**Hand-guided pneumatic manipulator arm for tilting steel pipe**

**Who needs it and why**
- Our service depots cut and repair steel pipe. One person must lift pipe sections and flat steel between pallets and benches, and stand pipe on end.
- We build these arms in our own workshops, 60 a year. Depot fitters maintain them with hand tools and catalogue spares.

**Work**
- Lift 110 kg of thick flat steel.
- Grip a lying pipe, 406 mm across and 210 mm long, and tilt it through 90 degrees. Tilted load: up to 25 kg.
- Reach at least 2.6 m from the middle of the foot at every working height, all round, with no lines to unwind.
- Grip parts whose top face lies between 150 mm and 1.4 m above the floor.
- Lift at 0.4 m/s with full load.
- Need no more than 100 N of push from the operator.
- 300 lifts a day, 250 days a year, for ten years.

**Site**
- Indoors, 5 to 40 °C, with grinding dust.
- Concrete floor 250 mm thick. Foot within 700 x 700 mm.
- Crane rails leave 4.4 m of clear height.
- At most 600 kg in all, put up in assemblies of at most 250 kg.
- Dry air at 0.8 MPa, up to 1,100 Nl/min, by a hose from above to a G1/2 port. No electricity at the workplace.

**Safety**
- The grip holds at least three times the load, lifted or tilted.
- The operator cannot drop a hanging load.
- If the air fails, the load stays gripped and the arm stays up.
- If the load is lost, the arm must not fly up.
- EN 14238 applies.

**Cost**
- EUR 16,000 a unit for material, bought parts and shop time.
- No tooling that 60 units a year cannot repay.

The designer's answer:

**110 kg at full stretch, 25 kg on its side**

I allow 52 kg for the tool. With 110 kg on it, 162 kg hangs at the wrist. At 3.125 m from the slew axis that is 5.0 kN m, and the arm adds about 2, so the column must stand 7 kN m from any side. Ten years of 300 lifts a day are 750,000 cycles, and a half turn reverses the stress each time.

**Why the lift is a parallelogram**

A vertical cylinder above the tool is the simple lift. With the gripping face at 1.4 m, a tool of 1.5 m and 1.25 m of stroke drawn into the cylinder, it stands 4.15 m high. The rails leave 4.4 m, and 250 mm is too little for the cylinder's ends, a wrist bearing and the arm above them.

A parallelogram keeps the wrist upright and lifts from the side. Links of 1,380 mm swinging 33 degrees each way give 2 x 1,380 x sin 33° = 1,503 mm. A level forearm of 1,580 mm on a vertical elbow covers the floor area.

**One cylinder with a nearly constant lever**

The cylinder pivots 255 mm below the upper link's pivot and pushes on a lug 990 mm out and 205 mm below the link's axis. Load lever over cylinder lever then stays between 5.34 and 5.48 over the whole swing. One pressure therefore balances a load at every height. The remaining 1.3% of some 2.7 kN is about 35 N at the handles.

110 kg asks 110 x 9.81 x 5.48 = 5.9 kN. The empty arm asks an estimated 8.6 kN, which makes 14.5 kN. At the 0.68 MPa I allow, a 160 mm bore gives 13.7 kN and fails; 170 mm gives 15.4 kN. Only the rear chamber is fed, so the piston needs one low-friction seal.

**Links, pins and column**

The upper link is a 108 x 4.5 tube. A tube below it would hit the cylinder, so the lower link is two bars, 66 x 15, which pass the 176 mm barrel with 3 mm on each side.

Load and forearm put 3.2 kN m on the elbow bracket. Over the 150 mm between the links that is 21 kN, or 12.7 kN along each bar at 33 degrees. With one end fixed, a bar buckles at about 40 kN.

At the lower stop the upper head pivot carries about 41 kN, because the cylinder's push adds to the link's pull. Half of it on a 26 mm lever bends the 30 mm pin to about 200 MPa, so the pin is 42CrMo4.

The column is 203 x 7.5 in S355: 7 kN m / 217 cm³ = 32 MPa, a range of 64 MPa when it reverses. At the gussets' ends a weld class of 56 MPa at two million cycles allows about 78 at 750,000. A 5 mm wall would see 93. The fillet weld between tube and top flange is only class 40 and allows 55, so it fails. It must become a full-penetration weld, class 71, which allows 98. The forearm's root weld is class 40 too, and 110 kg alone swings its 108 x 3.6 tube by 55 MPa. With nothing left over, it needs the same change.

**Axes turned by hand**

- **Slew:** two 32018 taper roller bearings, 112 mm apart, take 7 / 0.112 = 62 kN each, against a static rating above 200 kN.
- **Elbow:** 2.9 kN m on two 32012 bearings, 121 mm apart, is 24 kN each, against more than 100 kN. A sleeved post stops the forearm after 157 degrees each way.
- **Wrist:** two 7208 bearings, 114 mm apart, see about 200 N m from the tilted load and the operator's push.

The forearm would drift downhill on a leaning elbow axis. Jack screws shift the lower link pivot 2 mm each way, which corrects 0.76 degrees. Spring-set calipers of 1,400 N park slew and elbow.

**Gripping one side of the pipe**

Jaws that close round a 406 mm pipe must open wider than that, and they cannot pick a plate off a stack. An air-switched permanent magnet grips either from above and needs no air to hold. Its breakaway force is 4.8 kN. The squeezed rubber pads take 0.5, which leaves 4.3 kN, four times 110 kg.

Each pole shoe has a flat land for plate and a 5 degree seat for pipe. On its side a part hangs by friction, so valves cut the tilt above 25 kg.

An 80 x 250 cylinder turns the magnet. The pipe's centre lies 0.32 m from the tilt axis: 25 x 9.81 x 0.32 = 78 N m at 90 degrees, plus the magnet. There the crank's lever is 125 mm and gives 3,016 N x 0.125 = 377 N m at 0.6 MPa. The shortest lever, 79 mm, comes with the magnet facing down.

**Logic and safety in air**

- A dial sets the loaded pressure, and a regulator holds the empty one.
- Release takes both hands. The load first sinks through a throttle, and the magnet can switch off only once cylinder pressure shows that the load rests.
- A blocking valve and a flow fuse sit in the lift cylinder's port, so failed air or a burst tube leaves the arm up.
- A hydraulic damper catches the arm if the load is lost.

**Tubes through the joints**

Air enters below the column flange and passes a rotary union in the slew spindle, so nothing inside winds up. A supply hose dropped straight to the port would hang in the arm's path and prevent a full turn. So it comes down 4 m from the column, crosses the floor under a ramp and runs up the column in three ties. From the ceiling that is 4.4 + 4 + 2 = 10.4 m. At 920 Nl/min a bore of 10 mm would lose 0.05 MPa on the way, all that lies between the supply and the filter regulator's 0.75; the hose is 16 x 13 and loses 0.015. Hose and ramp come with the arm, and the model draws the hose from the ramp's end. From the port on, the lift cylinder's air runs in 12 x 10 tube. One conduit with six small tubes runs under the upper link, through the elbow spindle and the forearm, to a six-passage union at the wrist.

**Sixty a year from plate, tube and bar**

Castings would need patterns that this volume doesn't repay. Structural pieces are laser-cut, sawn, bent or turned, mostly in S355, and welded. Plates stay flat, and the link and cheek bearing seats are bored after welding. Welded forks vary in width, so picked shims fill them and the pins are cut 1.5 to 2.5 mm short. Bearings, seals, valves, dampers and the tilt cylinder are catalogue parts.

**Putting it up and servicing it**

The column is levelled on the nuts of four anchors, and the slew hub is bolted on its flange. The head follows, then cylinder and links, then elbow and forearm as one, then cabinet and wrist. The tool's frame goes on with six screws, and cradle, tilt cylinder and controls are fitted to it. Nine of the cabinet's valves and a manifold sit on one panel that lifts out. The slew bearings' lock nut is set from the mouth of its bore.

The rolling bearings are pressed into their seats and would need a workshop press, so each depot gets screw pullers and a draw bar, worked with spanners. At 0.03 mm of interference and a friction of 0.15 the tightest seat, a link's, holds about 6 kN, which an M16 screw gives at 20 N m. The distance tubes between the link bearings have notches 12 mm wide and 7 mm deep in both ends; behind plain ends the claws could not reach the inner rings.

**Check against the brief**

- **Lift 110 kg:** to be tested. The cylinder has only 1.06 times the needed pressure, and the arm's own share of that is an estimate. If the weighed arm asks more, the cylinder needs a larger bore and the lower bars must move apart. Each 0.1 MPa less costs about 43 kg.
- **Tilt 25 kg through 90 degrees:** met by calculation.
- **Reach 2.6 m, all round:** met; 2.90 m at both ends of the lift, 3.12 m at mid-height. The slew axis has no stop, and the hose comes down 4 m from the column. That leaves 0.88 m beyond the wrist, of which a tilted pipe takes 0.55.
- **Gripping height:** met; 109 mm to 1.61 m. The tool can set neither a thin plate nor an upright pipe on the floor: at the lower stop the pipe's end is still 116 mm up, so it goes on a pallet or bench.
- **0.4 m/s:** to be tested. 90 mm/s at the cylinder gives 0.48 m/s and draws about 920 Nl/min, within the supply, but almost no pressure is left over at full load.
- **100 N push:** to be tested; friction adds to the 35 N.
- **Ten years' duty:** missed as drawn; the welds at the column's top flange and the forearm's root must be changed to full penetration, then tested. At the gussets the column's weld margin is about 1.2.
- **Dust and temperature:** to be tested; the rolling bearings are sealed and the lift rod has a bellows, but the tilt axis turns in open bronze bushes. These need seals, which aren't in the model yet.
- **Foot:** met, 600 x 600 mm. The anchors are set 150 mm deep.
- **Clear height:** met, 3.94 m with the arm up.
- **Mass:** the budget is 445 kg with a 20.5 kg pipe. The pieces add up to an estimated 510 kg and the hose's ramp to about 10, over budget but under 600. The heaviest assembly, the column, is about 160 kg. To be weighed.
- **Air supply, no electricity:** port and no electricity are met. The flow is to be tested, as the receiver can refill from the same hose during a lift.
- **Three times the load:** four times in a lift; an estimated 3.8 times when tilted on plate. To be tested.
- **No drop, air failure:** to be tested.
- **Lost load:** to be tested. I expect the tool to rise 60 to 110 mm before the damper holds it.
- **EN 14238:** not shown; to be checked clause by clause and tested.
- **Hand tools and catalogue spares:** met for the valves, and by calculation for the bearing seats in links, cheeks and housings, with the pullers and the draw bar. Bearings and seals are catalogue parts too. Missed for the tight rings on the spindles: whether the pullers also free these has to be tried on the first arm. If they don't, the shoulders behind the rings need pockets for the claws, which the model doesn't have.
- **EUR 16,000:** not costed; material, bought parts and shop time have to be priced before release. One lift cylinder, hand-turned axes and processes without moulds or patterns serve it.

design.py (build123d, millimetres) builds the pieces and their assembly, and ends with product, the parts list, where each made piece names the folder of its shop programs. Its other words: bodies: what moves as one, the first standing still; joins: how the copies of a body hold; joints: a tree, each at 0 in the pose drawn; stops: copies that meet at the end of a range; loops: pins that close a linkage; followers: pushed along until they touch; cables: drawn only; order: each copy with the way it comes from, and how far; show: about six seconds of the product at work; stands: false if it is held, hung or bolted down; mounted: what a wall, door or bench holds; slings: cloth or cord fast to two bodies; carries: the load of its use; yearly: how many are made in a year; spec: the ratings, loads, sizes and flows of such a product; drives: what moves each axis; tools: tool points with their payload. Part 1 of 5:

FILE: design.py
"""Pneumatic column manipulator with a magnetic pipe-tilting tool."""

import math
from contextlib import contextmanager
from functools import cache

from build123d import *


SLEW, LIFT, ELBOW, WRIST = 165, -10, 128, 40
LIFT_SWING, TILT_SWING = 33, 90

# Shop practice
CHAMFER = 0.5
SLIP = 0.05  # play of a pin in a reamed hole, taken off the pin
TIGHT, EASY, SNUG = 0.02, 0.02, 0.03  # bearing seats: k6 on a spindle, g6 under the ring that its nut sets, N7 in a housing
BUSH_FIT = 0.05  # a bronze bush is so much larger than its seat
STRETCH = 0.97  # bore of a rubber collar against what it grips
FORK_NIP, HEAD_NIP = 1.5, 2.5  # a pin is so much shorter than the welded fork that its end washers clamp; more in the wide head
SHIM, SMALL_SHIM = (30, 42, 1), (20, 28, 1)  # DIN 988, on each side in every fork, picked from 0.1 to 2 thick to suit it as welded
PITCH = {4: 0.7, 5: 0.8, 6: 1, 8: 1.25, 10: 1.5, 12: 1.75, 16: 2}
CLEAR = {4: 4.5, 5: 5.5, 6: 6.6, 8: 9, 10: 11, 12: 13.5, 16: 17.5}
G14, G38, G12 = (13.16, 1.337), (16.66, 1.337), (20.96, 1.814)  # ISO 228 pipe threads: diameter, pitch
AIRWAY = 19.1  # the tap drill of G1/2
SOCKET, SOCKET_H = {3: 8, 4: 9, 6: 12, 12: 20, 16: 24}, 12  # push-in ports: outside diameter by tube, height
MAINS = 12  # polyamide tube 12 x 10, wherever the lift cylinder's air flows from the column's port on
SUPPLY = 16  # hose 16 x 13, for the 10 m from the ceiling to the column's port
NECK, NECK_HOLE, NECK_NUT_H, BUTTON_THREAD = (16, 1.5), 16.5, 8, (16, 1)  # M16 necks of the panel parts and buttons
MAINS_NECK, MAINS_HOLE = (20, 1.5), 20.5

# Base and column
BASE_W, BASE_T, BASE_Z, BASE_CORNER = 600, 25, 20, 30
STUD_AT, STUD_L, ANCHOR_D = 272, 110, 22
DRAIN_D = 190  # under the column
BASE_TOP = BASE_Z + BASE_T
COLUMN_D, COLUMN_WALL, COLUMN_L = 203, 7.5, 2038
GUSSET_T, GUSSET_H, GUSSET_REACH = 12, 300, 310
FLANGE_D, FLANGE_T, FLANGE_BOLT_R, FLANGE_PILOT, PILOT_H = 300, 20, 130, 176, 10
INLET_Z = 1935  # above the plate
HOSE_REACH, HOSE_TIE_Z = COLUMN_D / 2 + 14, (420, 960, 1500)  # the supply hose runs up the column in ties
HUB_Z = BASE_TOP + COLUMN_L + FLANGE_T

# Slew hub, from the column flange up
HUB_D, HUB_H, HUB_BORE = 192, 200, 128
HUB_RECESS = (174, 84, 144)  # grease room between the bearings: diameter, from, to
RING_D, RING_T, RING_BOLT_R = 250, 10, 113
DISC_T, SLEW_DISC_D, ELBOW_DISC_D = 8, 452, 320
SLEW_BEARING = (90, 140, 32)  # taper roller 32018
SLEW_SEAL, SLEW_NUT = (110, 150, 12), (90, 2, 120, 26)  # lip seal and lock nut
SLEW_LOW, SLEW_HIGH, SLEW_RING_H = 42, 154, 14  # undersides of the two bearings
SPINDLE_FLANGE_D, SPINDLE_BOLT_R, SPINDLE_PILOT, SPINDLE_FOOT, SPINDLE_TOP = 150, 63, 50, 1, 222
SPINDLE_NECK_D, SPINDLE_NECK_H, SPINDLE_ELBOW_H = 40, 14, 19  # the port stands above the head's floor and its screws, where a spanner reaches it
UNION_D, UNION_FLATS, UNION_L, TORQUE_T = 48, 41, 56, 4  # the air union and the plate that keeps its stator still
TORQUE_SCREWS = [(s * (FLANGE_PILOT + SLEW_SEAL[1]) / 4, 0) for s in (1, -1)]

# Head: x along the arm, z from the top of its floor
FLOOR_T, HEAD_FRONT, HEAD_REAR, HEAD_H, HEAD_LEAN = 20, 115, -110, 603, 4
CHEEK_Y, CHEEK_T, BACK_T = 110, 15, 10
CHEEK_OUT = CHEEK_Y + CHEEK_T
PIVOT_X, PIVOT_Z, LINK_GAP, CYLINDER_DROP = 20, 554, 150, 255
ADJUSTER_W, ADJUSTER_T, CLAMP_DROP, JACK_AT, JACK_LUG, JACK_L = 86, 15, 88, 68, 20, 45
PLUMB_SHIFT = 2  # the jack screws move the lower pivot so far each way, to set the elbow axis plumb
KEEPER_AT = 28.5  # four screws round the cylinder's bearing
KEEPER_PLAY = 0.2  # the shims leave each bearing so far inside its keeper washers
SPARE_HOLES = [(x, z) for x in (92, -47) for z in (530, 588)]
LEVEL_HOLES = [(-2, 46), (22, 46)]
TUBE_WAYS, TUBE_WAY_D = [(0, 240), (0, 480)], 40  # through the head's back into the cabinet
BACK_WINDOW = (160, 170)  # between them
HAND_HOLE, HAND_HOLE_Z = (140, 120), 100  # under the cabinet, to reach the spindle's elbow

# Parallelogram
LINK_L, LINK_D, LINK_WALL = 1380, 108, 4.5
LINK_END = 46  # the tube runs on past each boss
BOSS_D, BOSS_BORE, PIN_D, PIN_WASHER = 76, 56, 30, (13, 42, 6)
BOSS_GAP, SPACER_L = 2, 6  # from a fork's face to the boss and to its bearing
DISTANCE_TUBE, CENTRING_T, CENTRING_IN = (31, 38), 3, 12
CLAW_NOTCH = (12, 7)  # width and depth, in both ends of a distance tube
LINK_BEARING, TRUNNION_BEARING = (30, 62, 25), (30, 62, 16)  # 6206-2RS at the trunnion; sealed spherical rollers BS2-2206 in the links
BAR_Y, BAR_T, BAR_H, BAR_END_R, BAR_TAPER = 91, 15, 66, 48, 170  # each bar buckles at 41 kN, 3.3 times its thrust
BAR_CAP_T = 6  # the outer pin's caps lie flush in the bars and are painted over
LUG_PIN, LUG_Y, LUG_T = (990, -205), 52, 10
CLIP_AT, CONDUIT_D = (620, 1180), 16

# Travel stop
STOP_EYE_X, STOP_PIVOT, STOP_ROD_L, STOP_ROD_IN = 180, (195, 302), 400, 22
STOP_BLOCK, STOP_BLOCK_UP, FORK_PLAY = (44, 34, 82), 32, 1
STOP_ARM_T, STOP_ARM_Z, STOP_ARM_H, STOP_ARM_END, STOP_FOOT_T = 16, 257, 72, 228, 25
STOP_Y, FORK_HALF = CHEEK_OUT + FORK_PLAY + STOP_BLOCK[1] / 2, STOP_BLOCK[1] / 2 + FORK_PLAY + STOP_ARM_T
STOP_STUD_D, BUFFER_D, BUFFER_H = 50, 48, 14
EYE_D, EYE_T, EYE_L, EYE_TAIL, EYE_SEAT, EYE_PLAY = 56, 25, 70, 28, 26, 0.2
SHOULDER_D, SHOULDER_L, SHOULDER_THREAD = 20, 40, 22  # ISO 7379 with an M16 thread
DOG_D, DOG_L, DOG_THREAD, DOG_KEY = 16, 9, (20, 1.5), 10  # the screws on whose noses the block swivels
BUFFER_WASHER = (17, 45, 6)  # DIN 6340

# Catch damper, behind the far cheek, from a stud on that to the far end of the stop stud
DAMPER_PIVOT, DAMPER_Y = (60, 85), 156
DAMPER_D, DAMPER_FOOT, DAMPER_TOP, DAMPER_ROD_D, DAMPER_ROD_L, DAMPER_EYE_D = 44, 40, 300, 16, 310, 50

# Roller valves: the plunger points to +y, and switches 2 mm in
ROLLER_BODY, ROLLER_SCREWS, ROLLER_TUBES = (32, 40, 15), [(x, -12) for x in (-9, 9)], (3, 3, 3)
ROLLER_D, ROLLER_W, ROLLER_AT, ROLLER_STEM, ROLLER_TRAVEL = 10, 5, 17, 8, 6
END_VALVE_AT, END_PAD_T = (125, -55), 6  # along and under the far lower bar, which presses it 3.4 mm when the arm is on its lower stop
CRADLE_VALVE_Z = 157  # above the tilt axis, where the left crank plate presses it 3.7 mm while the magnet faces down

# Lift cylinder: z along its axis from the rear pivot
BORE, BARREL_D, BARREL_Z, BARREL_L = 170, 176, 170, 400
END_PLATE_T, REAR_PLATE_Z, FRONT_PLATE_Z, TIE_AT = 12, 120, 600, 70
CAP_SPIGOT, NOSE_D, NOSE_END, VENT_Z = 14, 60, 650, 585
PORT_Z, FUSE_L, BLOCKING_H, BLOCKING_PORT, BLOCKING_REACH = 126, 40, 44, 21, 34  # the port and its two valves lie between the ears
LANDING_AT, LANDING_D, LANDING_L, LANDING_PORTS, LANDING_WAY = (0, -55), 20, 46, (22, 32), 4  # the landing valve has a port of its own below them
CORD, GROOVE_D, GROOVE_W = 5, 161.4, 6.6  # O-rings 160 x 5
ROD_D, ROD_PLAY, ROD_NECK, PISTON_H = 40, 0.06, (20, 2.5), 50
ROD_L = 504  # the piston lands on the rear cap when the stop's buffer has given 2 mm
PISTON_SEAL, SEAL_Z, SEAL_SQUEEZE, BAND_W, BAND_T = (158, 7), 9, 0.2, 15, 2.5  # one seal, as only the rear chamber is fed
ROD_BUSH, WIPER = (40, 46, 50), (40, 50, 7)
TIE_FROM, TIE_TO, TIE_THREAD = REAR_PLATE_Z - 16, FRONT_PLATE_Z + END_PLATE_T + 16, 34
ROD_STUB, NECK_L, RELIEF, TOMMY_D = 45, 32, 4, 10
TRUNNION_D, EAR_Y, EAR_T = 50, 34, 12
BELLOWS_D, BELLOWS_ROOT, BELLOWS_FOLDS = 68, 50, 24

# Rod ends, ISO 12240-4: bore, ball width, head diameter, length, thread, pitch, thread length
LIFT_EYE = (30, 37, 70, 110, 30, 2, 51)
TILT_EYE = (20, 25, 50, 77, 20, 1.5, 33)
BALL_D, BALL_SEAT_W = 35, 18  # the ball joints of 20 bore in the damper's eyes and in the tilt cylinder's rear eye

# Cabinet and receiver: on the head's back, x across, y up, z outward
SHEET, BEND_R = 1.5, 1.5
CABINET_W, CABINET_H, CABINET_DEEP, DOOR_DEEP, CABINET_Y = 300, 400, 148, 20, 380
PANEL_T, PILLAR_L = 6, 160
CABINET_SCREWS = [(x, y) for x in (-85, 85) for y in (-160, 160)]
PILLARS = [(x, y) for x in (-122, 122) for y in (-172, 172)]
TANK_INLET, TANK_OUTLET, RELIEF_VALVE_AT, TANK_BOSS, FITTING_L, NON_RETURN_L = -180, 70, 185, 14, 26, 44
TANK_D, TANK_L, TANK_AT, TANK_FEET, TANK_FOOT_X = 160, 500, (236, 400, 132), (-130, 130), (-25, 25)
# Valves: length, width, height, diameter of the knob or dome, and the tubes of the ports from left to right
VALVES = {
    "Supply check": (72, 30, 30, 0, (MAINS, MAINS)),
    "Manifold": (122, 24, 20, 0, (6, 6, 6, 3, 3, 3)),
    "Signal manifold": (94, 16, 20, 0, (3, 3, 3, 3, 3, 3, 3)),
    "Pilot regulator": (64, 50, 50, 26, (3, 3)),
    "Shuttle valve": (80, 18, 20, 0, (3, 3, 3, 3)),
    "Flow amplifier": (124, 76, 60, 42, (MAINS, 3, MAINS, MAINS)),
    "Lowering valve": (96, 36, 30, 0, (MAINS, 3, 3)),
    "Sensing valve": (80, 38, 30, 14, (3, 3, 3, 3)),
    "Changeover valve": (80, 20, 30, 0, (3, 3, 3, 3, 3)),
    "Brake valve": (92, 26, 30, 0, (3, 6, 6, 6)),
    "Tilt valve": (110, 26, 30, 0, (3, 6, 6, 6, 3)),
    "Limit valve": (76, 34, 30, 10, (3, 3, 3, 3)),
    "Magnet valve": (104, 22, 30, 0, (3, 4, 6, 4, 3)),
    "Two-hand valve": (68, 30, 30, 0, (3, 3, 3)),
    "Pilot valve": (76, 20, 30, 0, (3, 3, 3, 3)),
    "Tilt regulator": (64, 28, 30, 12, (3, 3, 3)),
}
VALVE_END = 6  # from each end to a screw
CABINET_VALVES = {"Supply check": [(72, 62)], "Manifold": [(-68, 62)], "Pilot regulator": [(-75, 115), (75, 115)], "Shuttle valve": [(-70, 30)], "Flow amplifier": [(-68, -78)],
                  "Lowering valve": [(62, -62)], "Sensing valve": [(-70, -10)], "Changeover valve": [(30, -5)], "Brake valve": [(80, -110)]}
TRIM_AT, CABINET_VENT_AT, BRAKE_WAY_AT, COCK_AT = (-110, 95), (-128, 45), (25, 72), (115, 10)
FEEDS_AT = [(-10, 27), (34, 27)]  # glands for the mains and for the receiver's air
FILTER_AT, FILTER_SCREWS, FILTER_BODY, FILTER_ELBOW_H = (-62, 142), (-22, 22), (64, 56, 56), 44

# Brake calipers: x outward from the pad, z from the disc's middle toward the cylinder
PAD_IN, PAD_D, PAD_T, PAD_GAP, PAD_STROKE, PLUNGER_PLAY = 31, 32, 6, 0.5, 0.5, 0.08
JAW_Z, JAW_TOP, CALIPER_W, CALIPER_TAIL, CALIPER_BACK, CALIPER_FOOT = 11, 23, 68, -62, 52, -22
CALIPER_SCREWS, BRAKE_W, BRAKE_H, BRAKE_BOLT = [(-50, -22), (-50, 22)], 66, 64, 25
TAB_T, TAB_END, SPONGE_T, GUIDE_D = 12, 38, 3, 12  # the body floats on two guide sleeves between sponge washers

# Elbow bracket: from the upper link's outer pivot
BRACKET_Y, BRACKET_T, BRACKET_FRONT, BRACKET_TOP = 77, 12, 88, 97
BRACKET_OUT = BRACKET_Y + BRACKET_T
ELBOW_X, ELBOW_HUB_D, ELBOW_HUB_Z, ELBOW_HUB_TOP = 145, 115, -80, 112
ELBOW_BEARING, ELBOW_SEAL, ELBOW_NUT = (60, 95, 23), (72, 100, 10), (60, 2, 80, 20)  # 32012, seal, lock nut
ELBOW_LOW, ELBOW_HIGH, ELBOW_RING_H, ELBOW_BORE, ELBOW_WALL_T = -44, 77, 12, 86, 8
WEB_GAP = BRACKET_TOP - ELBOW_HUB_Z - 2 * BRACKET_T
WEB_REAR, COVER_Y, COVER_NOSE, COVER_CUT = 62, 68, 222, 30
COVER_TOP, COVER_CHIN, COVER_KNEE, COVER_SLOPE, COVER_REAR = 96, -102, 186, 33, 70
COVER_SCREWS, COVER_NOTCH, FLOOR_GAP, STRIP_W, STRIP_T = (99, 184), 74, 0.2, 12, 6
BRIDGE_SCREWS, HORN_T, BRIDGE_X, BRIDGE_Z, BRIDGE_W, BRIDGE_T = [(47, 58), (8, 63)], 12, -41, 112, 45, 20
POST_D, POST_H, POST_IN, SLEEVE_D, SLEEVE_H = 32, 80, 15, 38, 72  # the post stands in the bar and is welded from both sides
BLANK_HOLES = [(29, -95), (-25, -95)]

# Forearm: z as in the elbow bracket
ELBOW_DISC_Z, ROOT_D, ROOT_TOP, ROOT_BOLT_R, TUBE_START = 119, 110, 260, 46, 22
ROOT_BORE, ROOT_HOLLOW, ROOT_FLOOR, ROOT_WAY_D, ROOT_LID_T = 30, 84, 150, 40, 4  # way of the tubes
FOREARM_D, FOREARM_WALL, FOREARM_Z, FOREARM_RISE, FOREARM_R, FOREARM_L = 108, 3.6, 197, 2, 400, 1580
WRIST_Z, CONE_H, CONE_FLANGE_T, CONE_BORE = -547, 93, 10, 76

# Wrist and tool: z from the forearm's flange, the operator at -y
WRIST_D, WRIST_BORE, WRIST_H, WRIST_FLANGE_D, WRIST_BOLT_R, WRIST_PILOT = 108, 72, 150, 150, 63, 90
WRIST_BEARING, WRIST_NUT, WRIST_HIGH, WRIST_LOW, WRIST_TOP = (40, 80, 18), (40, 1.5, 58, 18), -22, -136, 16  # 7208-2RS and lock nut
# The six-passage union: thread and length of its nose, its stator, the circles of the ports, its tubes, and the screw that keeps the stator still
SWIVEL_NOSE, SWIVEL_IN, SWIVEL_D, SWIVEL_L, SWIVEL_INNER_R, SWIVEL_OUTER_R = (30, 1.5), 16, 46, 100, 9.5, 30
ARM_TUBES, TORQUE_SCREW_Z, TORQUE_SCREW_L, TORQUE_SLOT = (6, 3, 3, 3, 3, 3), 50, 30, (7, 4)
WRIST_VENT_Z, WRIST_VENT_AT = -85, -45
TOOL_FLANGE_Z, TOOL_FLANGE_T = -168, 12
MAST_W, MAST_DEEP, MAST_WALL, MAST_Y = 60, 40, 4, 30
SHELF_Z, SHELF_T, RIB_H = -382, 8, 36
BOX_W, BOX_H, BOX_DEEP, LID_DEEP, BOX_WALL, BOX_BACK, BOX_PLATE_T = 274, 206, 72, 24, 3, -80, 6
BOX_SCREWS, LID_SCREWS = [(x, y) for x in (-100, 100) for y in (-80, 70)], [(x, y) for x in (-126, 126) for y in (-92, 92)]
BOX_VALVES = {"Manifold": [(0, 68)], "Signal manifold": [(72, 36)], "Limit valve": [(-66, 32)], "Tilt valve": [(-34, -10)],
              "Two-hand valve": [(62, -8)], "Magnet valve": [(-36, -52)], "Pilot valve": [(64, -50)], "Tilt regulator": [(0, -83)]}
BOX_WAY, BOX_WAY_D = (0, 30), 30
STAFF_WAY_Y, STAFF_WAY_D = -22, 18  # the tilt cylinder's tubes leave the box here and run down inside the right staff
BACK_GLAND = (-108, -12)
GAUGE_AT, LAMP_AT, SELECTOR_AT, BOX_GLANDS = (95, 66), (-90, 68), (-93, -70), (18, -58)
LEGEND, BOX_EARS = (34, 58, 2), [(x, y) for x in (-146, 146) for y in (-70, 70)]
HANDLE_D, HANDLE_WALL, HANDLE_X, HANDLE_Y, HANDLE_Z, HANDLE_R, HANDLE_L = 28, 3.2, 191, -133, -429, 65, 560
GRIP_D, GRIP_FROM = 34, 118
CLAMP_X, CLAMP_W, CLAMP_H, CLAMP_DEEP, CLAMP_SCREW = 37, 25, 64, 22, 22
SPRING_PIN_D, SPRING_PIN_L = 8, 40  # ISO 8752: keeps the handlebar from turning in its clamps
STAFF_D, STAFF_WALL, STAFF_X, STAFF_Y, STAFF_L = 27, 2.5, 113, -42, 522
TIE_REACH, TIE_Z = 35, (-490, -620)  # the left conduit beside its staff
KEYPAD, KEYPAD_Z, KEYPAD_LONG, KEYPAD_SHORT = (35, 50, 3), -898, 130, 86
BUTTONS_LONG, BUTTONS_SHORT = (32, 80), (36,)
STOP_BUTTON_AT = (9, 62)  # on the outer side of the left keypad
DIAL_X, DIAL_Z, DIAL_W, DIAL_DEEP, DIAL_SCREW, DIAL_PLATE_T, DIAL_KNOB_H = 88, -577, 116, 47, 49, 8, 44
DIAL_WAY = (-28, 20)
LEVER_Z, LEVER_BODY, LEVER_HEAD, LEVER_REACH, LEVER_SCREWS = -726, (32, 66, 28), 17, 44, [(x, 0) for x in (-9, 9)]
LEVER_PLATE_T, LEVER_PLATE_FOOT, LEVER_PLATE_WING = 6, -64, 40
LEVER_ELBOW_X, LEVER_ELBOW_END, LEVER_FEED = 33, -10, (-22, 16)  # two elbows on the right that point back, and one on the left that points up
PIPE_CLAMP, PIPE_CLAMP_X, PIPE_CLAMP_Y = (50, 16, 18), (-19, 19), (-20, 20)

# Tilt unit
TILT_Z, TILT_PIN_D, CRANK, EYE_PIN_THREAD = -1374, 20, (-82, 128), 21
TILT_WASHER = (10.5, 28, 4)  # DIN 6340
CRANK_X, CRANK_T, CRADLE_Z, CRADLE_T, CRADLE_FRONT, CRADLE_REAR = 32, 10, -31, 10, -102.5, 84
CRANK_BACK = (-40, 62, 86)  # centre and radius of the crank plate's upper edge
HANGER_PIN, HANGER_T = (-67, -684), 12
PIVOT_BLOCK_W, PIVOT_BLOCK_H, PIVOT_BELOW, TILT_BUSH = 59, 50, 20, (20, 26, 20, 32, 1.9)  # flanged bushes, with 1 mm of end float
CROSS_BAR_D, CROSS_BAR_Z, TILT_BUFFER_D, TILT_BUFFER_Y = 20, 60, 36, 66
TILT_E, TILT_BODY, TILT_CAP, TILT_TG, TILT_FL, TILT_STROKE = 94, 378, 43, 72, 36, 250  # ISO 15552, 80 x 250
SENSOR_SLOT, SENSOR_SLOT_AT = (5, 4), 24  # two along each side of its barrel
PORT_ELBOW_H, PORT_ELBOW_L, PORT_ELBOW_LEAN, CHECK_L, CHECK_CROSS, CHECK_REACH = 22, 34, (20, 35), 32, 19, 54
GUARD_W, GUARD_DEEP, GUARD_TOP, GUARD_FOOT, GUARD_SCREWS = 90, 36, 89, -112, (80, -18)
MAGNET_W, MAGNET_H, MAGNET_Y, MAGNET_SCREWS = 76, 62, (-58, 90), [(x, y) for x in (-18, 18) for y in (-42, 46)]
CAP_T, CAP_SCREWS = 12, [(x, -MAGNET_H / 2) for x in (-24, 24)]
SHOE_X, SHOE_W, SHOE_T, SHOE_SCREWS = 25, 26, 14, (-50, 50)
SHOE_LAND, SHOE_BEVEL = 18, 5  # a flat land for plate, and inside it a seat for pipe
GRIP_PAD, GRIP_PAD_AT = (22, 50, 14.5), (-45, 45)  # rubber between the shoes, proud of their lands so that plate squeezes it too
GRIP_VALVE_AT, GRIP_VALVE_D, GRIP_VALVE_SCREWS = (-41, 45), 52, (-19, 19)
PIPE_D, PIPE_WALL, PIPE_L, PIPE_PROUD = 406, 10, 210, 6  # gripped with its end proud of the guard, the tilted pipe lands before the tool


def sin(a):
    return math.sin(math.radians(a))


def cos(a):
    return math.cos(math.radians(a))


def tan(a):
    return math.tan(math.radians(a))


def swung(point, angle):
    """A point of a link after the link has turned about its pivot."""
    return point[0] * cos(angle) - point[1] * sin(angle), point[0] * sin(angle) + point[1] * cos(angle)


def span(a, b):
    """Length and slope of the line from a to b."""
    return math.dist(a, b), math.degrees(math.atan2(b[1] - a[1], b[0] - a[0]))


def lift_strut(angle):
    return span((0, -CYLINDER_DROP), swung(LUG_PIN, angle))


def stop_strut(angle):
    return span((STOP_PIVOT[0] - PIVOT_X, STOP_PIVOT[1] - PIVOT_Z), swung((STOP_EYE_X, 0), angle))


def damper_strut(angle):
    return span((DAMPER_PIVOT[0] - PIVOT_X, DAMPER_PIVOT[1] - PIVOT_Z), swung((STOP_EYE_X, 0), angle))


def tilt_strut(angle):
    return span((HANGER_PIN[0] - MAST_Y, HANGER_PIN[1] - TILT_Z), swung(CRANK, angle))


# Sizes that follow from those above
LIFT_L, LIFT_SLOPE = lift_strut(LIFT)
STOP_L, STOP_SLOPE = stop_strut(LIFT)
DAMPER_L, DAMPER_SLOPE = damper_strut(LIFT)
TILT_L, TILT_SLOPE = tilt_strut(0)
DAMPER_COLLAR = DAMPER_Y - EYE_T / 2 - CHEEK_OUT
DAMPER_JOURNAL = DAMPER_COLLAR + EYE_T - 0.5
TRUNNION_FACE = CHEEK_OUT - KEEPER_PLAY
SPINDLE_END = SPINDLE_TOP + FLOOR_T + SPINDLE_NECK_H
CRADLE_PRESS = CRANK_BACK[1] + math.sqrt((CRANK_BACK[2] + ROLLER_D / 2) ** 2 - CRANK_BACK[0] ** 2) + ROLLER_AT - CRADLE_VALVE_Z
TILT_CLOSED = TILT_FL + TILT_BODY + 56 + TILT_EYE[3]  # pin to pin with the rod drawn in
BELLOWS_L = round(LIFT_L - LIFT_EYE[3] - NOSE_END - 7)
MAST_L = TOOL_FLANGE_Z - TOOL_FLANGE_T - (TILT_Z - PIVOT_BELOW + PIVOT_BLOCK_H)
EYE_PIN_HALF = CRANK_X + CRANK_T - FORK_NIP / 2
FOREARM_RUN = (FOREARM_L - FOREARM_R * (1 + sin(FOREARM_RISE))) / cos(FOREARM_RISE) - TUBE_START
FOREARM_DROP = FOREARM_Z + (FOREARM_RUN + TUBE_START) * sin(FOREARM_RISE) - FOREARM_R * cos(FOREARM_RISE) - WRIST_Z - CONE_H
ELBOW_SWING = 180 - math.degrees(math.asin((FOREARM_D + SLEEVE_D) / 2 / (ELBOW_X - BRIDGE_X)))
COVER_FLOOR_L = (COVER_KNEE - COVER_REAR) / cos(COVER_SLOPE) - 2
BOX_Z = SHELF_Z + SHELF_T + BOX_H / 2
STAFF_WAY = (STAFF_X, STAFF_WAY_Y)
PIPE_CLAMP_SCREWS = [(x, y) for x in PIPE_CLAMP_X for y in PIPE_CLAMP_Y]
CLAMP_TOP = SHELF_Z - HANDLE_Z
STAFF_FRONT = STAFF_Y - STAFF_D / 2
ROOT_FOOT = ELBOW_LOW - ELBOW_RING_H - ELBOW_NUT[3] - 1
MAGNET_MIDDLE = sum(MAGNET_Y) / 2
PIPE_END = CRADLE_FRONT - SHEET - PIPE_PROUD
PIPE_DROP = SHOE_T - (SHOE_X + SHOE_W / 2 - SHOE_LAND) * tan(SHOE_BEVEL) + PIPE_D / 2 / cos(SHOE_BEVEL)

X, Y, Z = Vector(1, 0, 0), Vector(0, 1, 0), Vector(0, 0, 1)
UP = (Align.CENTER, Align.CENTER, Align.MIN)
DOWN = (Align.CENTER, Align.CENTER, Align.MAX)
CUT = Mode.SUBTRACT
SIDES = (1, -1)


def facing(x, y, z, way):
    """A place whose z points along way."""
    return Location(Plane((x, y, z), z_dir=way))


def ring_of(radius, count, start=0):
    return [swung((radius, 0), start + 360 * k / count) for k in range(count)]


def square_of(half):
    return [(x, y) for x in (-half, half) for y in (-half, half)]


def outline(*corners, on=Plane.XY):
    """A face whose edge runs anticlockwise round points (x, y) and circles (x, y, r); a negative r is a hollow curve."""
    circles = [(Vector(c[0], c[1]), c[2] if len(c) > 2 else 0) for c in corners]
    pairs = list(zip(circles, circles[1:] + circles[:1]))
    normals = [span((a.X, a.Y), (b.X, b.Y))[1] - math.degrees(math.acos((p - q) / (b - a).length)) for (a, p), (b, q) in pairs]
    with BuildSketch(on) as face:
        with BuildLine():
            for k, ((a, p), (b, q)) in enumerate(pairs):
                here, ahead = normals[k], normals[(k + 1) % len(pairs)]
                Line(a + swung((p, 0), here), b + swung((q, 0), here))
                if q:
                    turn = (ahead - here) % 360 - 360 * (q < 0)
                    ThreePointArc(*[b + swung((q, 0), here + turn * f) for f in (0, 0.5, 1)])
        make_face()
    return face.sketch


def stepped(outside, bore=(), ease=CHAMFER):
    """Half section of a round piece from its steps (diameter, from z, to z), with chamfered edges; two diameters make a cone."""
    def run(items):
        return [(d / 2, z) for size, *ends in items for d, z in zip(size if isinstance(size, tuple) else (size, size), ends)]
    corners = run(outside) + run(bore or [(0, outside[0][1], outside[-1][2])])[::-1]
    corners = [Vector(p) for p in dict.fromkeys(corners)]
    points = []
    for before, here, after in zip(corners[-1:] + corners, corners, corners[1:] + corners[:1]):
        a, b = here - before, after - here
        size = min(ease, a.length / 3, b.length / 3)
        square = here.X > 0 and a.normalized().cross(b.normalized()).Z > 0.999
        points += [here - a.normalized() * size, here + b.normalized() * size] if square and ease else [here]
    with BuildSketch(Plane.XZ) as half:
        Polygon(*points, align=None)
    return half.sketch


@cache
def thread_hole(d, depth, pitch=None, drilled=None):
    """What a blind tapped hole takes away below z = 0: the thread, the tap's room and the drill's point."""
    pitch = pitch or PITCH[d]
    core, floor = round(d - pitch, 1), -(drilled or depth + round(2 * pitch))
    with BuildPart() as hole:
        revolve(stepped([((0, core), floor - core / 2 / tan(59), floor), (core, floor, -depth), (d, -depth, 0)], ease=0), Axis.Z)
    return hole.part


def drill(d, places, depth=None):
    """Plain holes in the piece that is being built, right through unless a depth is given."""
    with Locations(*places):
        if depth:
            Cylinder(d / 2, depth, align=DOWN, mode=CUT)
        else:
            Hole(d / 2)


def tap(d, depth, places, pitch=None, drilled=None):
    """Blind tapped holes in the piece that is being built."""
    with Locations(*places):
        add(thread_hole(d, depth, pitch, drilled), mode=CUT)


def countersink(d, places, z):
    """Through holes for ISO 10642 heads that lie flush at z."""
    with Locations(*[(x, y, z) for x, y in places]):
        CounterSinkHole(CLEAR[d] / 2, 1.12 * d, counter_sink_angle=90)


def seats(bore, slide_end, tight_end, width):
    """Steps of a spindle under its two bearings. Only the ring at its shoulder is pressed on; it passes freely over the rest, on which the other ring slides."""
    way = math.copysign(1, tight_end - slide_end)
    start = tight_end - way * width
    steps = [(bore - EASY, slide_end, start - 2 * way), ((bore - EASY, bore + TIGHT), start - 2 * way, start), (bore + TIGHT, start, tight_end)]
    return steps if way > 0 else [(d[::-1] if isinstance(d, tuple) else d, b, a) for d, a, b in steps[::-1]]


# ---- Base and column


def make_base_plate():
    with BuildPart() as plate:
        with BuildSketch():
            RectangleRounded(BASE_W, BASE_W, BASE_CORNER)
        extrude(amount=BASE_T)
        drill(18, square_of(STUD_AT))
        drill(ANCHOR_D, ring_of(STUD_AT, 4))
        drill(DRAIN_D, [(0, 0)])
    return plate.part


def make_column_tube():
    with BuildPart() as tube:
        Cylinder(COLUMN_D / 2, COLUMN_L, align=UP)
        drill(COLUMN_D - 2 * COLUMN_WALL, [(0, 0)])
        drill(G12[0], [facing(-COLUMN_D / 2, 0, INLET_Z, -X)], 2 * COLUMN_WALL)  # air inlet G1/2
    return tube.part


def make_gusset():
    wall = COLUMN_D / 2
    with BuildPart() as gusset:
        extrude(outline((wall + 55, 0), (GUSSET_REACH, 0), (GUSSET_REACH, 16), (wall + 12, GUSSET_H - 28, 28), (wall, GUSSET_H), (wall, 150)), GUSSET_T)
    return gusset.part


def make_column_flange():
    with BuildPart() as flange:
        Cylinder(FLANGE_D / 2, FLANGE_T, align=UP)
        drill(FLANGE_PILOT + 0.5, [(0, 0)])
        drill(CLEAR[12], ring_of(FLANGE_BOLT_R, 4, 45))
    return flange.part


# ---- Slew hub


def make_slew_housing():
    seat, shoulder, low, high = SLEW_BEARING[1] - SNUG, SLEW_LOW + SLEW_BEARING[2], SLEW_LOW - 2, HUB_H - SLEW_SEAL[2]
    with BuildPart() as housing:
        revolve(stepped([(FLANGE_PILOT, -PILOT_H, 0), (HUB_D, 0, HUB_H)],
                        [(SLEW_SEAL[1], -PILOT_H, low), (seat, low, shoulder), (HUB_BORE, shoulder, SLEW_HIGH), (seat, SLEW_HIGH, high), (SLEW_SEAL[1], high, HUB_H)], 1), Axis.Z)
        revolve(stepped([HUB_RECESS], ease=0), Axis.Z, mode=CUT)
        tap(5, 10, [facing(x, y, -PILOT_H, -Z) for x, y in TORQUE_SCREWS])
    return housing.part


def make_torque_plate():
    (right, _), (left, _) = TORQUE_SCREWS
    waist = UNION_D / 2 + 8
    with BuildPart() as plate:
        extrude(outline((left, 0, 6), (0, 0, waist), (right, 0, 6), (0, 0, waist)), TORQUE_T)
        with BuildSketch():
            Circle(UNION_D / 2 + 0.5)
            Rectangle(2 * UNION_D, UNION_FLATS + 1, mode=Mode.INTERSECT)
        extrude(amount=TORQUE_T, mode=CUT)
        drill(CLEAR[5], TORQUE_SCREWS)
    return plate.part


def make_hub_flange():
    with BuildPart() as flange:
        Cylinder(FLANGE_D / 2, FLANGE_T, align=UP)
        drill(HUB_D + 0.4, [(0, 0)])
        drill(CLEAR[12], ring_of(FLANGE_BOLT_R, 4, 45))
    return flange.part


def make_disc_ring():
    with BuildPart() as ring:
        Cylinder(RING_D / 2, RING_T, align=UP)
        drill(HUB_D + 0.4, [(0, 0)])
        drill(CLEAR[6], ring_of(RING_BOLT_R, 6))
    return ring.part


def make_slew_disc():
    with BuildPart() as disc:
        Cylinder(SLEW_DISC_D / 2, DISC_T, align=UP)
        drill(SPINDLE_FLANGE_D + 6, [(0, 0)])
        drill(6, ring_of(RING_BOLT_R, 6))
    return disc.part


def make_slew_spindle():
    shoulder, pilot, top = SLEW_HIGH + SLEW_BEARING[2], SPINDLE_TOP + 8, SPINDLE_END
    with BuildPart() as spindle:
        revolve(stepped([*seats(SLEW_BEARING[0], SPINDLE_FOOT, shoulder, SLEW_BEARING[2]), (SLEW_SEAL[0], shoulder, HUB_H + 2), (SPINDLE_FLANGE_D, HUB_H + 2, SPINDLE_TOP),
                         (SPINDLE_PILOT, SPINDLE_TOP, pilot), (SPINDLE_NECK_D, pilot, top)],
                        [(G12[0], SPINDLE_FOOT, SPINDLE_FOOT + 20), (AIRWAY, SPINDLE_FOOT + 20, top - 20), (G12[0], top - 20, top)], 1), Axis.Z)
        drill(12, [(x, y, SPINDLE_TOP) for x, y in ring_of(SPINDLE_BOLT_R, 8, 22.5)], SPINDLE_TOP - HUB_H - 2)
    return spindle.part


def make_sleeve(bore, outside, length):
    with BuildPart() as sleeve:
        revolve(stepped([(outside, 0, length)], [(bore, 0, length)]), Axis.Z)
    return sleeve.part


def make_slew_seal_ring():
    return make_sleeve(SLEW_BEARING[0] + 0.1, SLEW_SEAL[0], SLEW_RING_H)


# ---- Head


def make_head_floor():
    with BuildPart() as floor:
        extrude(outline((HEAD_REAR, -CHEEK_OUT), (HEAD_FRONT, -CHEEK_OUT), (HEAD_FRONT, CHEEK_OUT), (HEAD_REAR, CHEEK_OUT)), FLOOR_T)
        drill(SPINDLE_PILOT + 0.4, [(0, 0)])
        drill(CLEAR[12], ring_of(SPINDLE_BOLT_R, 8, 22.5))
    return floor.part


def make_head_cheek():
    trunnion = (PIVOT_X, PIVOT_Z - CYLINDER_DROP)
    with BuildPart() as cheek:
        extrude(outline((HEAD_REAR, 0), (HEAD_FRONT, 0), (HEAD_FRONT - 4, HEAD_H - 4, 4), (HEAD_REAR + HEAD_H * tan(HEAD_LEAN), HEAD_H)), CHEEK_T)
        extrude(outline((-57, 16), (72, 16), (72, 50), (57, 50), (57, 34), (-57, 34)), CHEEK_T, mode=CUT)  # window of the spirit level
        drill(PIN_D, [(PIVOT_X, PIVOT_Z)])
        drill(PIN_D + 2 * PLUMB_SHIFT, [(PIVOT_X, PIVOT_Z - LINK_GAP)])  # the lower pin shifts in here
        drill(10, [(PIVOT_X, PIVOT_Z - CLAMP_DROP)])
        drill(TRUNNION_BEARING[1] - SNUG, [trunnion])
        drill(8, [(trunnion[0] + x, trunnion[1] + y) for x, y in square_of(KEEPER_AT)] + SPARE_HOLES)
        drill(CLEAR[4], LEVEL_HOLES)
    return cheek.part


def make_head_back():
    foot = BACK_T * tan(HEAD_LEAN)
    with BuildPart() as back:
        extrude(outline((-CHEEK_Y, foot), (CHEEK_Y, foot), (CHEEK_Y, HEAD_H), (-CHEEK_Y, HEAD_H)), BACK_T)
        with BuildSketch():
            with Locations((0, (TUBE_WAYS[0][1] + TUBE_WAYS[1][1]) / 2)):
                RectangleRounded(*BACK_WINDOW, 30)
            with Locations((0, HAND_HOLE_Z)):
                RectangleRounded(*HAND_HOLE, 30)
        extrude(amount=BACK_T, mode=CUT)
        drill(TUBE_WAY_D, TUBE_WAYS)
        drill(8, [(x, y + CABINET_Y) for x, y in CABINET_SCREWS])
    return back.part


def make_jack_lug():
    with BuildPart() as lug:
        Box(JACK_LUG, JACK_LUG, JACK_LUG, align=UP)
        drill(10, [(0, 0)])
    return lug.part


def make_adjuster_plate():
    half, foot = ADJUSTER_W / 2, -LINK_GAP - 32
    with BuildPart() as plate:
        extrude(outline((12 - half, foot + 12, 12), (half - 12, foot + 12, 12), (0, -4, half)), ADJUSTER_T)
        drill(PIN_D, [(0, 0), (0, -LINK_GAP)])
        with BuildSketch():
            with Locations((0, -CLAMP_DROP)):
                SlotCenterToCenter(2 * PLUMB_SHIFT, 12)
        extrude(amount=ADJUSTER_T, mode=CUT)
    return plate.part


def make_stop_arm():
    start, end, r = HEAD_FRONT, STOP_ARM_END, 5
    with BuildPart() as arm:
        extrude(outline((start, STOP_ARM_Z), (end - r, STOP_ARM_Z + r, r), (end - r, STOP_ARM_Z + STOP_ARM_H - r, r), (start, STOP_ARM_Z + STOP_ARM_H)), STOP_ARM_T)
        drill(DOG_THREAD[0], [STOP_PIVOT])
    return arm.part


def make_stop_arm_foot():
    with BuildPart() as foot:
        Box(STOP_Y + FORK_HALF - CHEEK_OUT, STOP_ARM_H, STOP_FOOT_T, align=Align.MIN)
    return foot.part


def make_valve_pad():  # carries the end valve
    wide, long, _ = ROLLER_BODY
    with BuildPart() as pad:
        with BuildSketch():
            with Locations((0, -long / 2)):
                RectangleRounded(wide + 8, long + 8, 4)
        extrude(amount=END_PAD_T)
        drill(4, ROLLER_SCREWS)
    return pad.part


def make_caliper_tab():
    reach = SLEW_DISC_D / 2 - PAD_IN + HEAD_REAR
    with BuildPart() as tab:
        extrude(outline((-reach, -CALIPER_W / 2), (-TAB_END - 6, 6 - CALIPER_W / 2, 6), (-TAB_END - 6, CALIPER_W / 2 - 6, 6), (-reach, CALIPER_W / 2)), TAB_T)
        drill(GUIDE_D + 0.5, CALIPER_SCREWS)
    return tab.part


def make_tank_arm():
    with BuildPart() as arm:
        extrude(outline((CHEEK_OUT, -20), (TANK_AT[0] + TANK_FOOT_X[1], 0, 20), (CHEEK_OUT, 20)), BACK_T)
        drill(CLEAR[8], [(TANK_AT[0] + x, 0) for x in TANK_FOOT_X])
    return arm.part


def make_filter_guard():
    with BuildPart() as guard:
        extrude(outline((10, -CHEEK_OUT), (40, -200, 20), (206, -292, 16), (214, -230, 12), (HEAD_FRONT, -CHEEK_OUT)), 8)
    return guard.part


def make_filter_plate():
    with BuildPart() as plate:
        with BuildSketch():
            RectangleRounded(70, 40, 5)
        extrude(amount=BACK_T)
        drill(5, [(x, 0) for x in FILTER_SCREWS])
    return plate.part


# ---- Parallelogram


def make_pin(d, length, thread):
    """A pivot pin with a tapped hole in each end, centred on its origin."""
    half = length / 2
    with BuildPart() as pin:
        revolve(stepped([(d - SLIP, -half, half)], ease=1), Axis.Z)
        tap(thread, 2 * thread + 2, [facing(0, 0, s * half, Z * s) for s in SIDES])
    return pin.part


def make_head_pin():
    return make_pin(PIN_D, 2 * (CHEEK_OUT + ADJUSTER_T) - HEAD_NIP, 12)


def make_trunnion_pin():
    return make_pin(PIN_D, 2 * TRUNNION_FACE - HEAD_NIP, 12)


def make_elbow_pin():
    return make_pin(PIN_D, 2 * BRACKET_OUT - FORK_NIP, 12)


def make_bar_pin():
    return make_pin(PIN_D, 2 * (BAR_Y + BAR_T - BAR_CAP_T) - FORK_NIP, 8)


def make_lift_pin():
    return make_pin(PIN_D, 2 * (LUG_Y + LUG_T) - FORK_NIP, 12)


def make_tilt_pin():
    return make_pin(TILT_PIN_D, 2 * (CRANK_X + CRANK_T) - FORK_NIP, 10)


def make_eye_pin():
    """A pin for an eye of the tilt cylinder, with an M16 thread at each end."""
    half = EYE_PIN_HALF
    with BuildPart() as pin:
        revolve(stepped([(16, -half - EYE_PIN_THREAD, -half), (TILT_PIN_D - SLIP, -half, half), (16, half, half + EYE_PIN_THREAD)]), Axis.Z)
    return pin.part


def make_pin_washer():
    with BuildPart() as washer:
        Cylinder(PIN_WASHER[1] / 2, PIN_WASHER[2], align=UP)
        drill(PIN_WASHER[0], [(0, 0)])
    return washer.part


def make_bar_cap():
    rim = PIN_D + 2 * BAR_CAP_T - 1
    with BuildPart() as cap:
        revolve(stepped([((PIN_D, rim), 0, BAR_CAP_T - 0.5), (rim, BAR_CAP_T - 0.5, BAR_CAP_T)], ease=0), Axis.Z)
        countersink(8, [(0, 0)], BAR_CAP_T)
    return cap.part


def make_boss(gap):
    """A cross tube with a bearing seat in each end, for a fork whose faces lie at +-gap."""
    seat, half, shoulder = LINK_BEARING[1] - SNUG, gap - BOSS_GAP, gap - SPACER_L - LINK_BEARING[2]
    with BuildPart() as boss:
        revolve(stepped([(BOSS_D, -half, half)], [(seat, -half, -shoulder), (BOSS_BORE, -shoulder, shoulder), (seat, shoulder, half)]), Axis.Z)
    return boss.part


def make_head_boss():
    return make_boss(CHEEK_Y)


def make_link_boss():
    return make_boss(BRACKET_Y)


def make_bracket_boss():
    return make_boss(BAR_Y)


def make_distance_tube(gap):
    """Between the inner rings in a boss; through its notches a puller's claws reach behind them."""
    length = 2 * (gap - SPACER_L - LINK_BEARING[2])
    with BuildPart() as tube:
        add(make_sleeve(*DISTANCE_TUBE, length))
        with Locations((0, 0, 0), (0, 0, length)):
            Box(CLAW_NOTCH[0], 2 * DISTANCE_TUBE[1], 2 * CLAW_NOTCH[1], mode=CUT)
    return tube.part


def make_head_distance_tube():
    return make_distance_tube(CHEEK_Y)


def make_link_distance_tube():
    return make_distance_tube(BRACKET_Y)


def make_bracket_distance_tube():
    return make_distance_tube(BAR_Y)


def make_centring_ring():  # keeps a distance tube on the axis until the pin is in
    with BuildPart() as ring:
        Cylinder(BOSS_BORE / 2 - 0.4, CENTRING_T, align=UP)
        drill(DISTANCE_TUBE[1] + 0.3, [(0, 0)])
    return ring.part


def make_link_spacer():  # its flange sits in the mouth of the boss while the link goes into its fork
    length = SPACER_L - SHIM[2]
    with BuildPart() as spacer:
        revolve(stepped([(39, 0, 1), (LINK_BEARING[1] - 0.6, 1, length)], [(PIN_D + 0.2, 0, length)]), Axis.Z)
    return spacer.part


def make_lift_spacer():
    return make_sleeve(PIN_D + 0.2, 39, LUG_Y - LIFT_EYE[1] / 2 - SHIM[2])


def make_link_tube():
    """Lies along x; the pivots are along z, and +y is up on the arm."""
    with BuildPart() as tube:
        with BuildSketch(Plane.YZ.offset(-LINK_END)):
            Circle(LINK_D / 2)
            Circle(LINK_D / 2 - LINK_WALL, mode=CUT)
        extrude(amount=LINK_L + 2 * LINK_END)
        drill(BOSS_D + 0.2, [(0, 0), (LINK_L, 0)])
        drill(STOP_STUD_D + 0.2, [(STOP_EYE_X, 0)])
        drill(4, [facing(x, -LINK_D / 2, 0, -Y) for x in CLIP_AT], 2 * LINK_WALL)
    return tube.part


def make_lift_lug():
    """It laps the tube's side, which overhangs its top edge by 2 mm and makes the corner for the fillet weld."""
    top = -math.sqrt((LINK_D / 2) ** 2 - LUG_Y ** 2)
    with BuildPart() as lug:
        extrude(outline((*LUG_PIN, 38), (LUG_PIN[0] + 130, top - 14), (LUG_PIN[0] + 130, top), (LUG_PIN[0] - 60, top)), LUG_T)
        drill(PIN_D, [LUG_PIN])
    return lug.part


def make_lower_bar():
    bend = 200
    waist = BAR_H / 2 + bend
    with BuildPart() as bar:
        extrude(outline((0, 0, BAR_END_R), (BAR_TAPER, -waist, -bend), (LINK_L - BAR_TAPER, -waist, -bend),
                        (LINK_L, 0, BAR_END_R), (LINK_L - BAR_TAPER, waist, -bend), (BAR_TAPER, waist, -bend)), BAR_T)
        drill(BOSS_D + 0.4, [(0, 0)])
        with Locations((LINK_L, 0, BAR_T)):
            CounterSinkHole(PIN_D / 2, PIN_D / 2 + BAR_CAP_T, counter_sink_angle=90)
    return bar.part


def make_stop_stud():
    """It runs through the link, with the stop's eye at one end and the damper's at the other. Their shoulder screws are carried in counterbores."""
    near, far = [y - EYE_T / 2 - EYE_PLAY for y in (STOP_Y, DAMPER_Y)]
    faces, seat = [facing(0, 0, near, Z), facing(0, 0, -far, -Z)], SHOULDER_L - EYE_T - 2 * EYE_PLAY
    with BuildPart() as stud:
        revolve(stepped([(STOP_STUD_D, -far, near)]), Axis.Z)
        drill(SHOULDER_D, faces, seat)
        tap(16, SHOULDER_THREAD + 4, lifted(faces, -seat))
    return stud.part


def make_damper_stud():  # its collar is welded all round on the far cheek, and a nut clamps the damper's ball on it
    with BuildPart() as stud:
        revolve(stepped([(STOP_STUD_D, 0, DAMPER_COLLAR), (SHOULDER_D - SLIP, DAMPER_COLLAR, DAMPER_JOURNAL), (16, DAMPER_JOURNAL, DAMPER_JOURNAL + EYE_PIN_THREAD)]), Axis.Z)
    return stud.part


def make_stop_eye():
    with BuildPart() as eye:
        extrude(outline((0, 0, EYE_D / 2), (-EYE_TAIL / 2, -EYE_L), (EYE_TAIL / 2, -EYE_L)), EYE_T)
        drill(EYE_SEAT, [(0, 0)])
        tap(16, STOP_ROD_IN + 4, [facing(0, -EYE_L, EYE_T / 2, -Y)])
    return eye.part


def make_stop_block():
    """The rod slides through along z; the noses of two screws carry the block along y."""
    wide, deep, high = STOP_BLOCK
    with BuildPart() as block:
        with Locations((0, 0, STOP_BLOCK_UP)):
            Box(wide, deep, high, align=DOWN)
        drill(16.3, [(0, 0)])
        drill(DOG_D, [facing(0, deep / 2, 0, Y)], deep)
    return block.part


def make_block_screw():
    """It lies flush in a stop arm, with its nose toward -z."""
    with BuildPart() as screw:
        revolve(stepped([(DOG_D - SLIP, -STOP_ARM_T - DOG_L, -STOP_ARM_T), (DOG_THREAD[0], -STOP_ARM_T, 0)], ease=1), Axis.Z)
        drill(DOG_KEY + 0.3, [(0, 0, 0)], 11)
        hexagon(DOG_KEY, -8, 8, CUT)
    return screw.part

# ---- Lift cylinder


def make_end_plate(tie_hole, valves=()):
    with BuildPart() as plate:
        with BuildSketch():
            RectangleRounded(BARREL_D, BARREL_D, 8)
        extrude(amount=END_PLATE_T)
        drill(tie_hole, square_of(TIE_AT))
        drill(NOSE_D + 0.4, [(0, 0)])
        for at in valves:
            drill(LANDING_D + 4, [at])
    return plate.part


def make_rear_plate():
    return make_end_plate(12, [LANDING_AT])


def make_front_plate():
    return make_end_plate(CLEAR[12])


def make_cylinder_ear():
    with BuildPart() as ear:
        extrude(outline((0, 0, 36), (REAR_PLATE_Z, -52), (REAR_PLATE_Z, 52)), EAR_T)
        drill(TRUNNION_D + 0.4, [(0, 0)])
    return ear.part


def make_trunnion_tube():
    half = TRUNNION_FACE - TRUNNION_BEARING[2] - SHIM[2]
    with BuildPart() as tube:
        revolve(stepped([(39, -half, 4 - half), (TRUNNION_D, 4 - half, half - 4), (39, half - 4, half)], [(PIN_D, -half, half)]), Axis.Z)
    return tube.part


def groove(z, bottom=GROOVE_D, width=GROOVE_W):
    revolve(stepped([(BARREL_D, z - width / 2, z + width / 2)], [(bottom, z - width / 2, z + width / 2)], 0), Axis.Z, mode=CUT)


def make_rear_cap():
    """The port G1/2 is on its axis, and the piston lands on its rim."""
    face, top = REAR_PLATE_Z + END_PLATE_T, BARREL_Z + CAP_SPIGOT
    with BuildPart() as cap:
        revolve(stepped([(NOSE_D, PORT_Z, face), (BARREL_D, face, BARREL_Z), (BORE - 0.1, BARREL_Z, top)],
                        [(G12[0], PORT_Z, PORT_Z + 18), (AIRWAY, PORT_Z + 18, top - 2), (BORE - 30, top - 2, top)]), Axis.Z)
        groove(BARREL_Z + CAP_SPIGOT / 2)
        tap(G14[0], 14, [facing(*LANDING_AT, face, -Z)], G14[1])
        drill(LANDING_WAY, [LANDING_AT])
    return cap.part


def make_front_cap():
    face = BARREL_Z + BARREL_L
    foot, seat = face - CAP_SPIGOT, NOSE_END - WIPER[2]
    with BuildPart() as cap:
        revolve(stepped([(BORE - 0.1, foot, face), (BARREL_D, face, FRONT_PLATE_Z), (NOSE_D, FRONT_PLATE_Z, NOSE_END)],
                        [(ROD_D + 2, foot, seat - ROD_BUSH[2]), (ROD_BUSH[1], seat - ROD_BUSH[2], seat), (WIPER[1], seat, NOSE_END)]), Axis.Z)
        groove(face - CAP_SPIGOT / 2)
        tap(G14[0], 16, [facing(-BARREL_D / 2, 0, VENT_Z, -X)], G14[1], 28)  # vent G1/4
        drill(8, [facing(-BARREL_D / 2 + 22, 0, foot, -Z)], VENT_Z - foot)
    return cap.part


def make_lift_barrel():
    with BuildPart() as barrel:
        revolve(stepped([(BARREL_D, 0, BARREL_L)], [(BORE, 0, BARREL_L)], 0.9), Axis.Z)
    return barrel.part


def make_tie_rod():
    with BuildPart() as rod:
        revolve(stepped([(12, TIE_FROM, TIE_TO)], ease=1), Axis.Z)
    return rod.part


def make_piston():
    with BuildPart() as piston:
        revolve(stepped([(BORE - 0.6, 0, PISTON_H)]), Axis.Z)
        tap(ROD_NECK[0], NECK_L + 4, [(0, 0, PISTON_H)], ROD_NECK[1])  # blind, so that no air passes the seal by
        groove(SEAL_Z, *PISTON_SEAL)
        groove(PISTON_H / 2, BORE - 2 * BAND_T, BAND_W + 0.2)
    return piston.part


def make_piston_rod():
    """z = 0 is the shoulder on which the piston sits."""
    with BuildPart() as rod:
        revolve(stepped([(ROD_NECK[0], -NECK_L, 0), (ROD_D - ROD_PLAY, 0, ROD_L), (LIFT_EYE[4], ROD_L, ROD_L + ROD_STUB)], ease=1), Axis.Z)
        for (d, pitch), z in ((ROD_NECK, -RELIEF / 2), (LIFT_EYE[4:6], ROD_L + RELIEF / 2)):
            groove(z, d - 1.4 * pitch, RELIEF)
        drill(TOMMY_D, [facing(ROD_D / 2, 0, ROD_L - 35, X)], ROD_D)  # holds the rod while its ends are tightened
    return rod.part


# ---- Brakes


def make_caliper_body():
    anvil, throat = -DISC_T / 2 - PAD_GAP - PAD_T, PAD_IN + 4
    with BuildPart() as body:
        extrude(outline((-20, CALIPER_FOOT), (CALIPER_BACK - 8, CALIPER_FOOT + 8, 8), (CALIPER_BACK - 8, JAW_TOP - 8, 8), (CALIPER_TAIL, JAW_TOP), (CALIPER_TAIL, JAW_Z),
                        (throat - 8.5, JAW_Z - 8.5, -8.5), (throat - 8.5, anvil + 8.5, -8.5), (-20, anvil), on=Plane.XZ), CALIPER_W / 2, both=True)
        jaw = JAW_TOP - JAW_Z
        drill(PAD_D, [(0, 0, JAW_TOP)], jaw)  # guides the plunger, and takes the pad's drag off the cylinder
        drill(6, [(x, y, JAW_TOP) for x, y in square_of(BRAKE_BOLT)], jaw)
        drill(8, [(x, y, JAW_TOP) for x, y in CALIPER_SCREWS], jaw)
        drill(6, [(0, 0, anvil)], anvil - CALIPER_FOOT)
    return body.part


# ---- Cabinet


def channel(width, depth, on):
    """Section of a sheet that lies on y = 0 and is bent up at x = +-width / 2."""
    half, out = width / 2, BEND_R + SHEET
    return outline((out - half, out, out), (half - out, out, out), (half, depth), (half - SHEET, depth),
                   (half - out, out, -BEND_R), (out - half, out, -BEND_R), (SHEET - half, depth), (-half, depth), on=on)


def tray(depth):
    """A sheet with four edges bent up; the long walls run on to close the corners."""
    out = BEND_R + SHEET
    extrude(channel(CABINET_W, depth, Plane.XZ), CABINET_H / 2 - out - SHEET, both=True)
    extrude(channel(CABINET_H, depth, Plane.YZ), CABINET_W / 2 - out - SHEET, both=True)
    with Locations(*[(s * (CABINET_W - SHEET) / 2, 0, depth) for s in SIDES]):
        Box(SHEET, CABINET_H, depth - out - SHEET, align=DOWN)


def cabinet_wall_holes():
    """For the trim regulator, the vent, the receiver's tube, the slew brake's tube and the mains."""
    trim, vent = [framed((x, CABINET_H / 2, z), X, Y) for x, z in (TRIM_AT, CABINET_VENT_AT)]
    mains, reserve = [facing(CABINET_W / 2, *at, X) for at in FEEDS_AT]
    return trim, vent, reserve, facing(BRAKE_WAY_AT[0], -CABINET_H / 2, BRAKE_WAY_AT[1], -Y), mains


def make_cabinet():
    with BuildPart() as cabinet:
        tray(CABINET_DEEP)
        drill(CLEAR[8], CABINET_SCREWS)
        drill(TUBE_WAY_D, [(x, y - CABINET_Y) for x, y in TUBE_WAYS])
        *necks, mains = cabinet_wall_holes()
        drill(NECK_HOLE, necks, SHEET)
        drill(MAINS_HOLE, [mains], SHEET)
    return cabinet.part


def make_cabinet_door():
    with BuildPart() as door:
        tray(DOOR_DEEP)
        drill(CLEAR[6], PILLARS)
        drill(NECK_HOLE, [COCK_AT])
    return door.part


def valve_screws(valves):
    """The screws of valves that are listed by name, with their places."""
    return [(x + s * (VALVES[name][0] / 2 - VALVE_END), y) for name, where in valves.items() for x, y in where for s in SIDES]


def make_valve_panel():
    with BuildPart() as panel:
        with BuildSketch():
            RectangleRounded(CABINET_W - 30, CABINET_H - 30, 8)
        extrude(amount=PANEL_T)
        drill(CLEAR[8], CABINET_SCREWS)
        drill(TUBE_WAY_D, [(x, y - CABINET_Y) for x, y in TUBE_WAYS])
        drill(6, PILLARS)
        drill(4, valve_screws(CABINET_VALVES))
    return panel.part


# ---- Elbow


def make_elbow_cheek():
    with BuildPart() as cheek:
        extrude(outline((0, -LINK_GAP, BAR_END_R), (BRACKET_FRONT - 20, -80, 20), (BRACKET_FRONT, BRACKET_TOP), (55, BRACKET_TOP), (-28, 35, 20)), BRACKET_T)
        drill(PIN_D, [(0, 0)])
        drill(BOSS_D + 0.4, [(0, -LINK_GAP)])
        drill(10, BRIDGE_SCREWS)
        drill(6, BLANK_HOLES)
    return cheek.part


def web_corners():
    """Half of a web, from the nose to the cheek; it lies just inside the cover."""
    side, nose = COVER_Y - SHEET, COVER_NOSE - SHEET - 1
    return [(nose, side - COVER_CUT - 1), (nose - COVER_CUT - 1, side), (BRACKET_FRONT, side)]


def make_web(ear):
    near = web_corners()
    far = [(x, -y) for x, y in near[::-1]]
    out, side = -ELBOW_DISC_D / 2 + PAD_IN + TAB_END, COVER_Y - SHEET
    if ear:
        far[1:1] = [(ELBOW_X - 34, -side), (ELBOW_X - 28, out + 6, 6), (ELBOW_X + 28, out + 6, 6), (ELBOW_X + 34, -side)]
    with BuildPart() as web:
        extrude(outline(*near, (BRACKET_FRONT, BRACKET_Y), (WEB_REAR, BRACKET_Y), (WEB_REAR, -BRACKET_Y), (BRACKET_FRONT, -BRACKET_Y), *far), BRACKET_T)
        drill(ELBOW_HUB_D + 0.4, [(ELBOW_X, 0)])
        tap(5, 11, [facing(x, side, BRACKET_T / 2, Y) for x in COVER_SCREWS[ear:]] + [facing(x, -side, BRACKET_T / 2, -Y) for x in COVER_SCREWS[2 * ear:]])
        if ear:
            drill(GUIDE_D + 0.5, [(ELBOW_X + y, PAD_IN - ELBOW_DISC_D / 2 - x) for x, y in CALIPER_SCREWS])
    return web.part


def make_upper_web():
    return make_web(True)


def make_lower_web():
    return make_web(False)
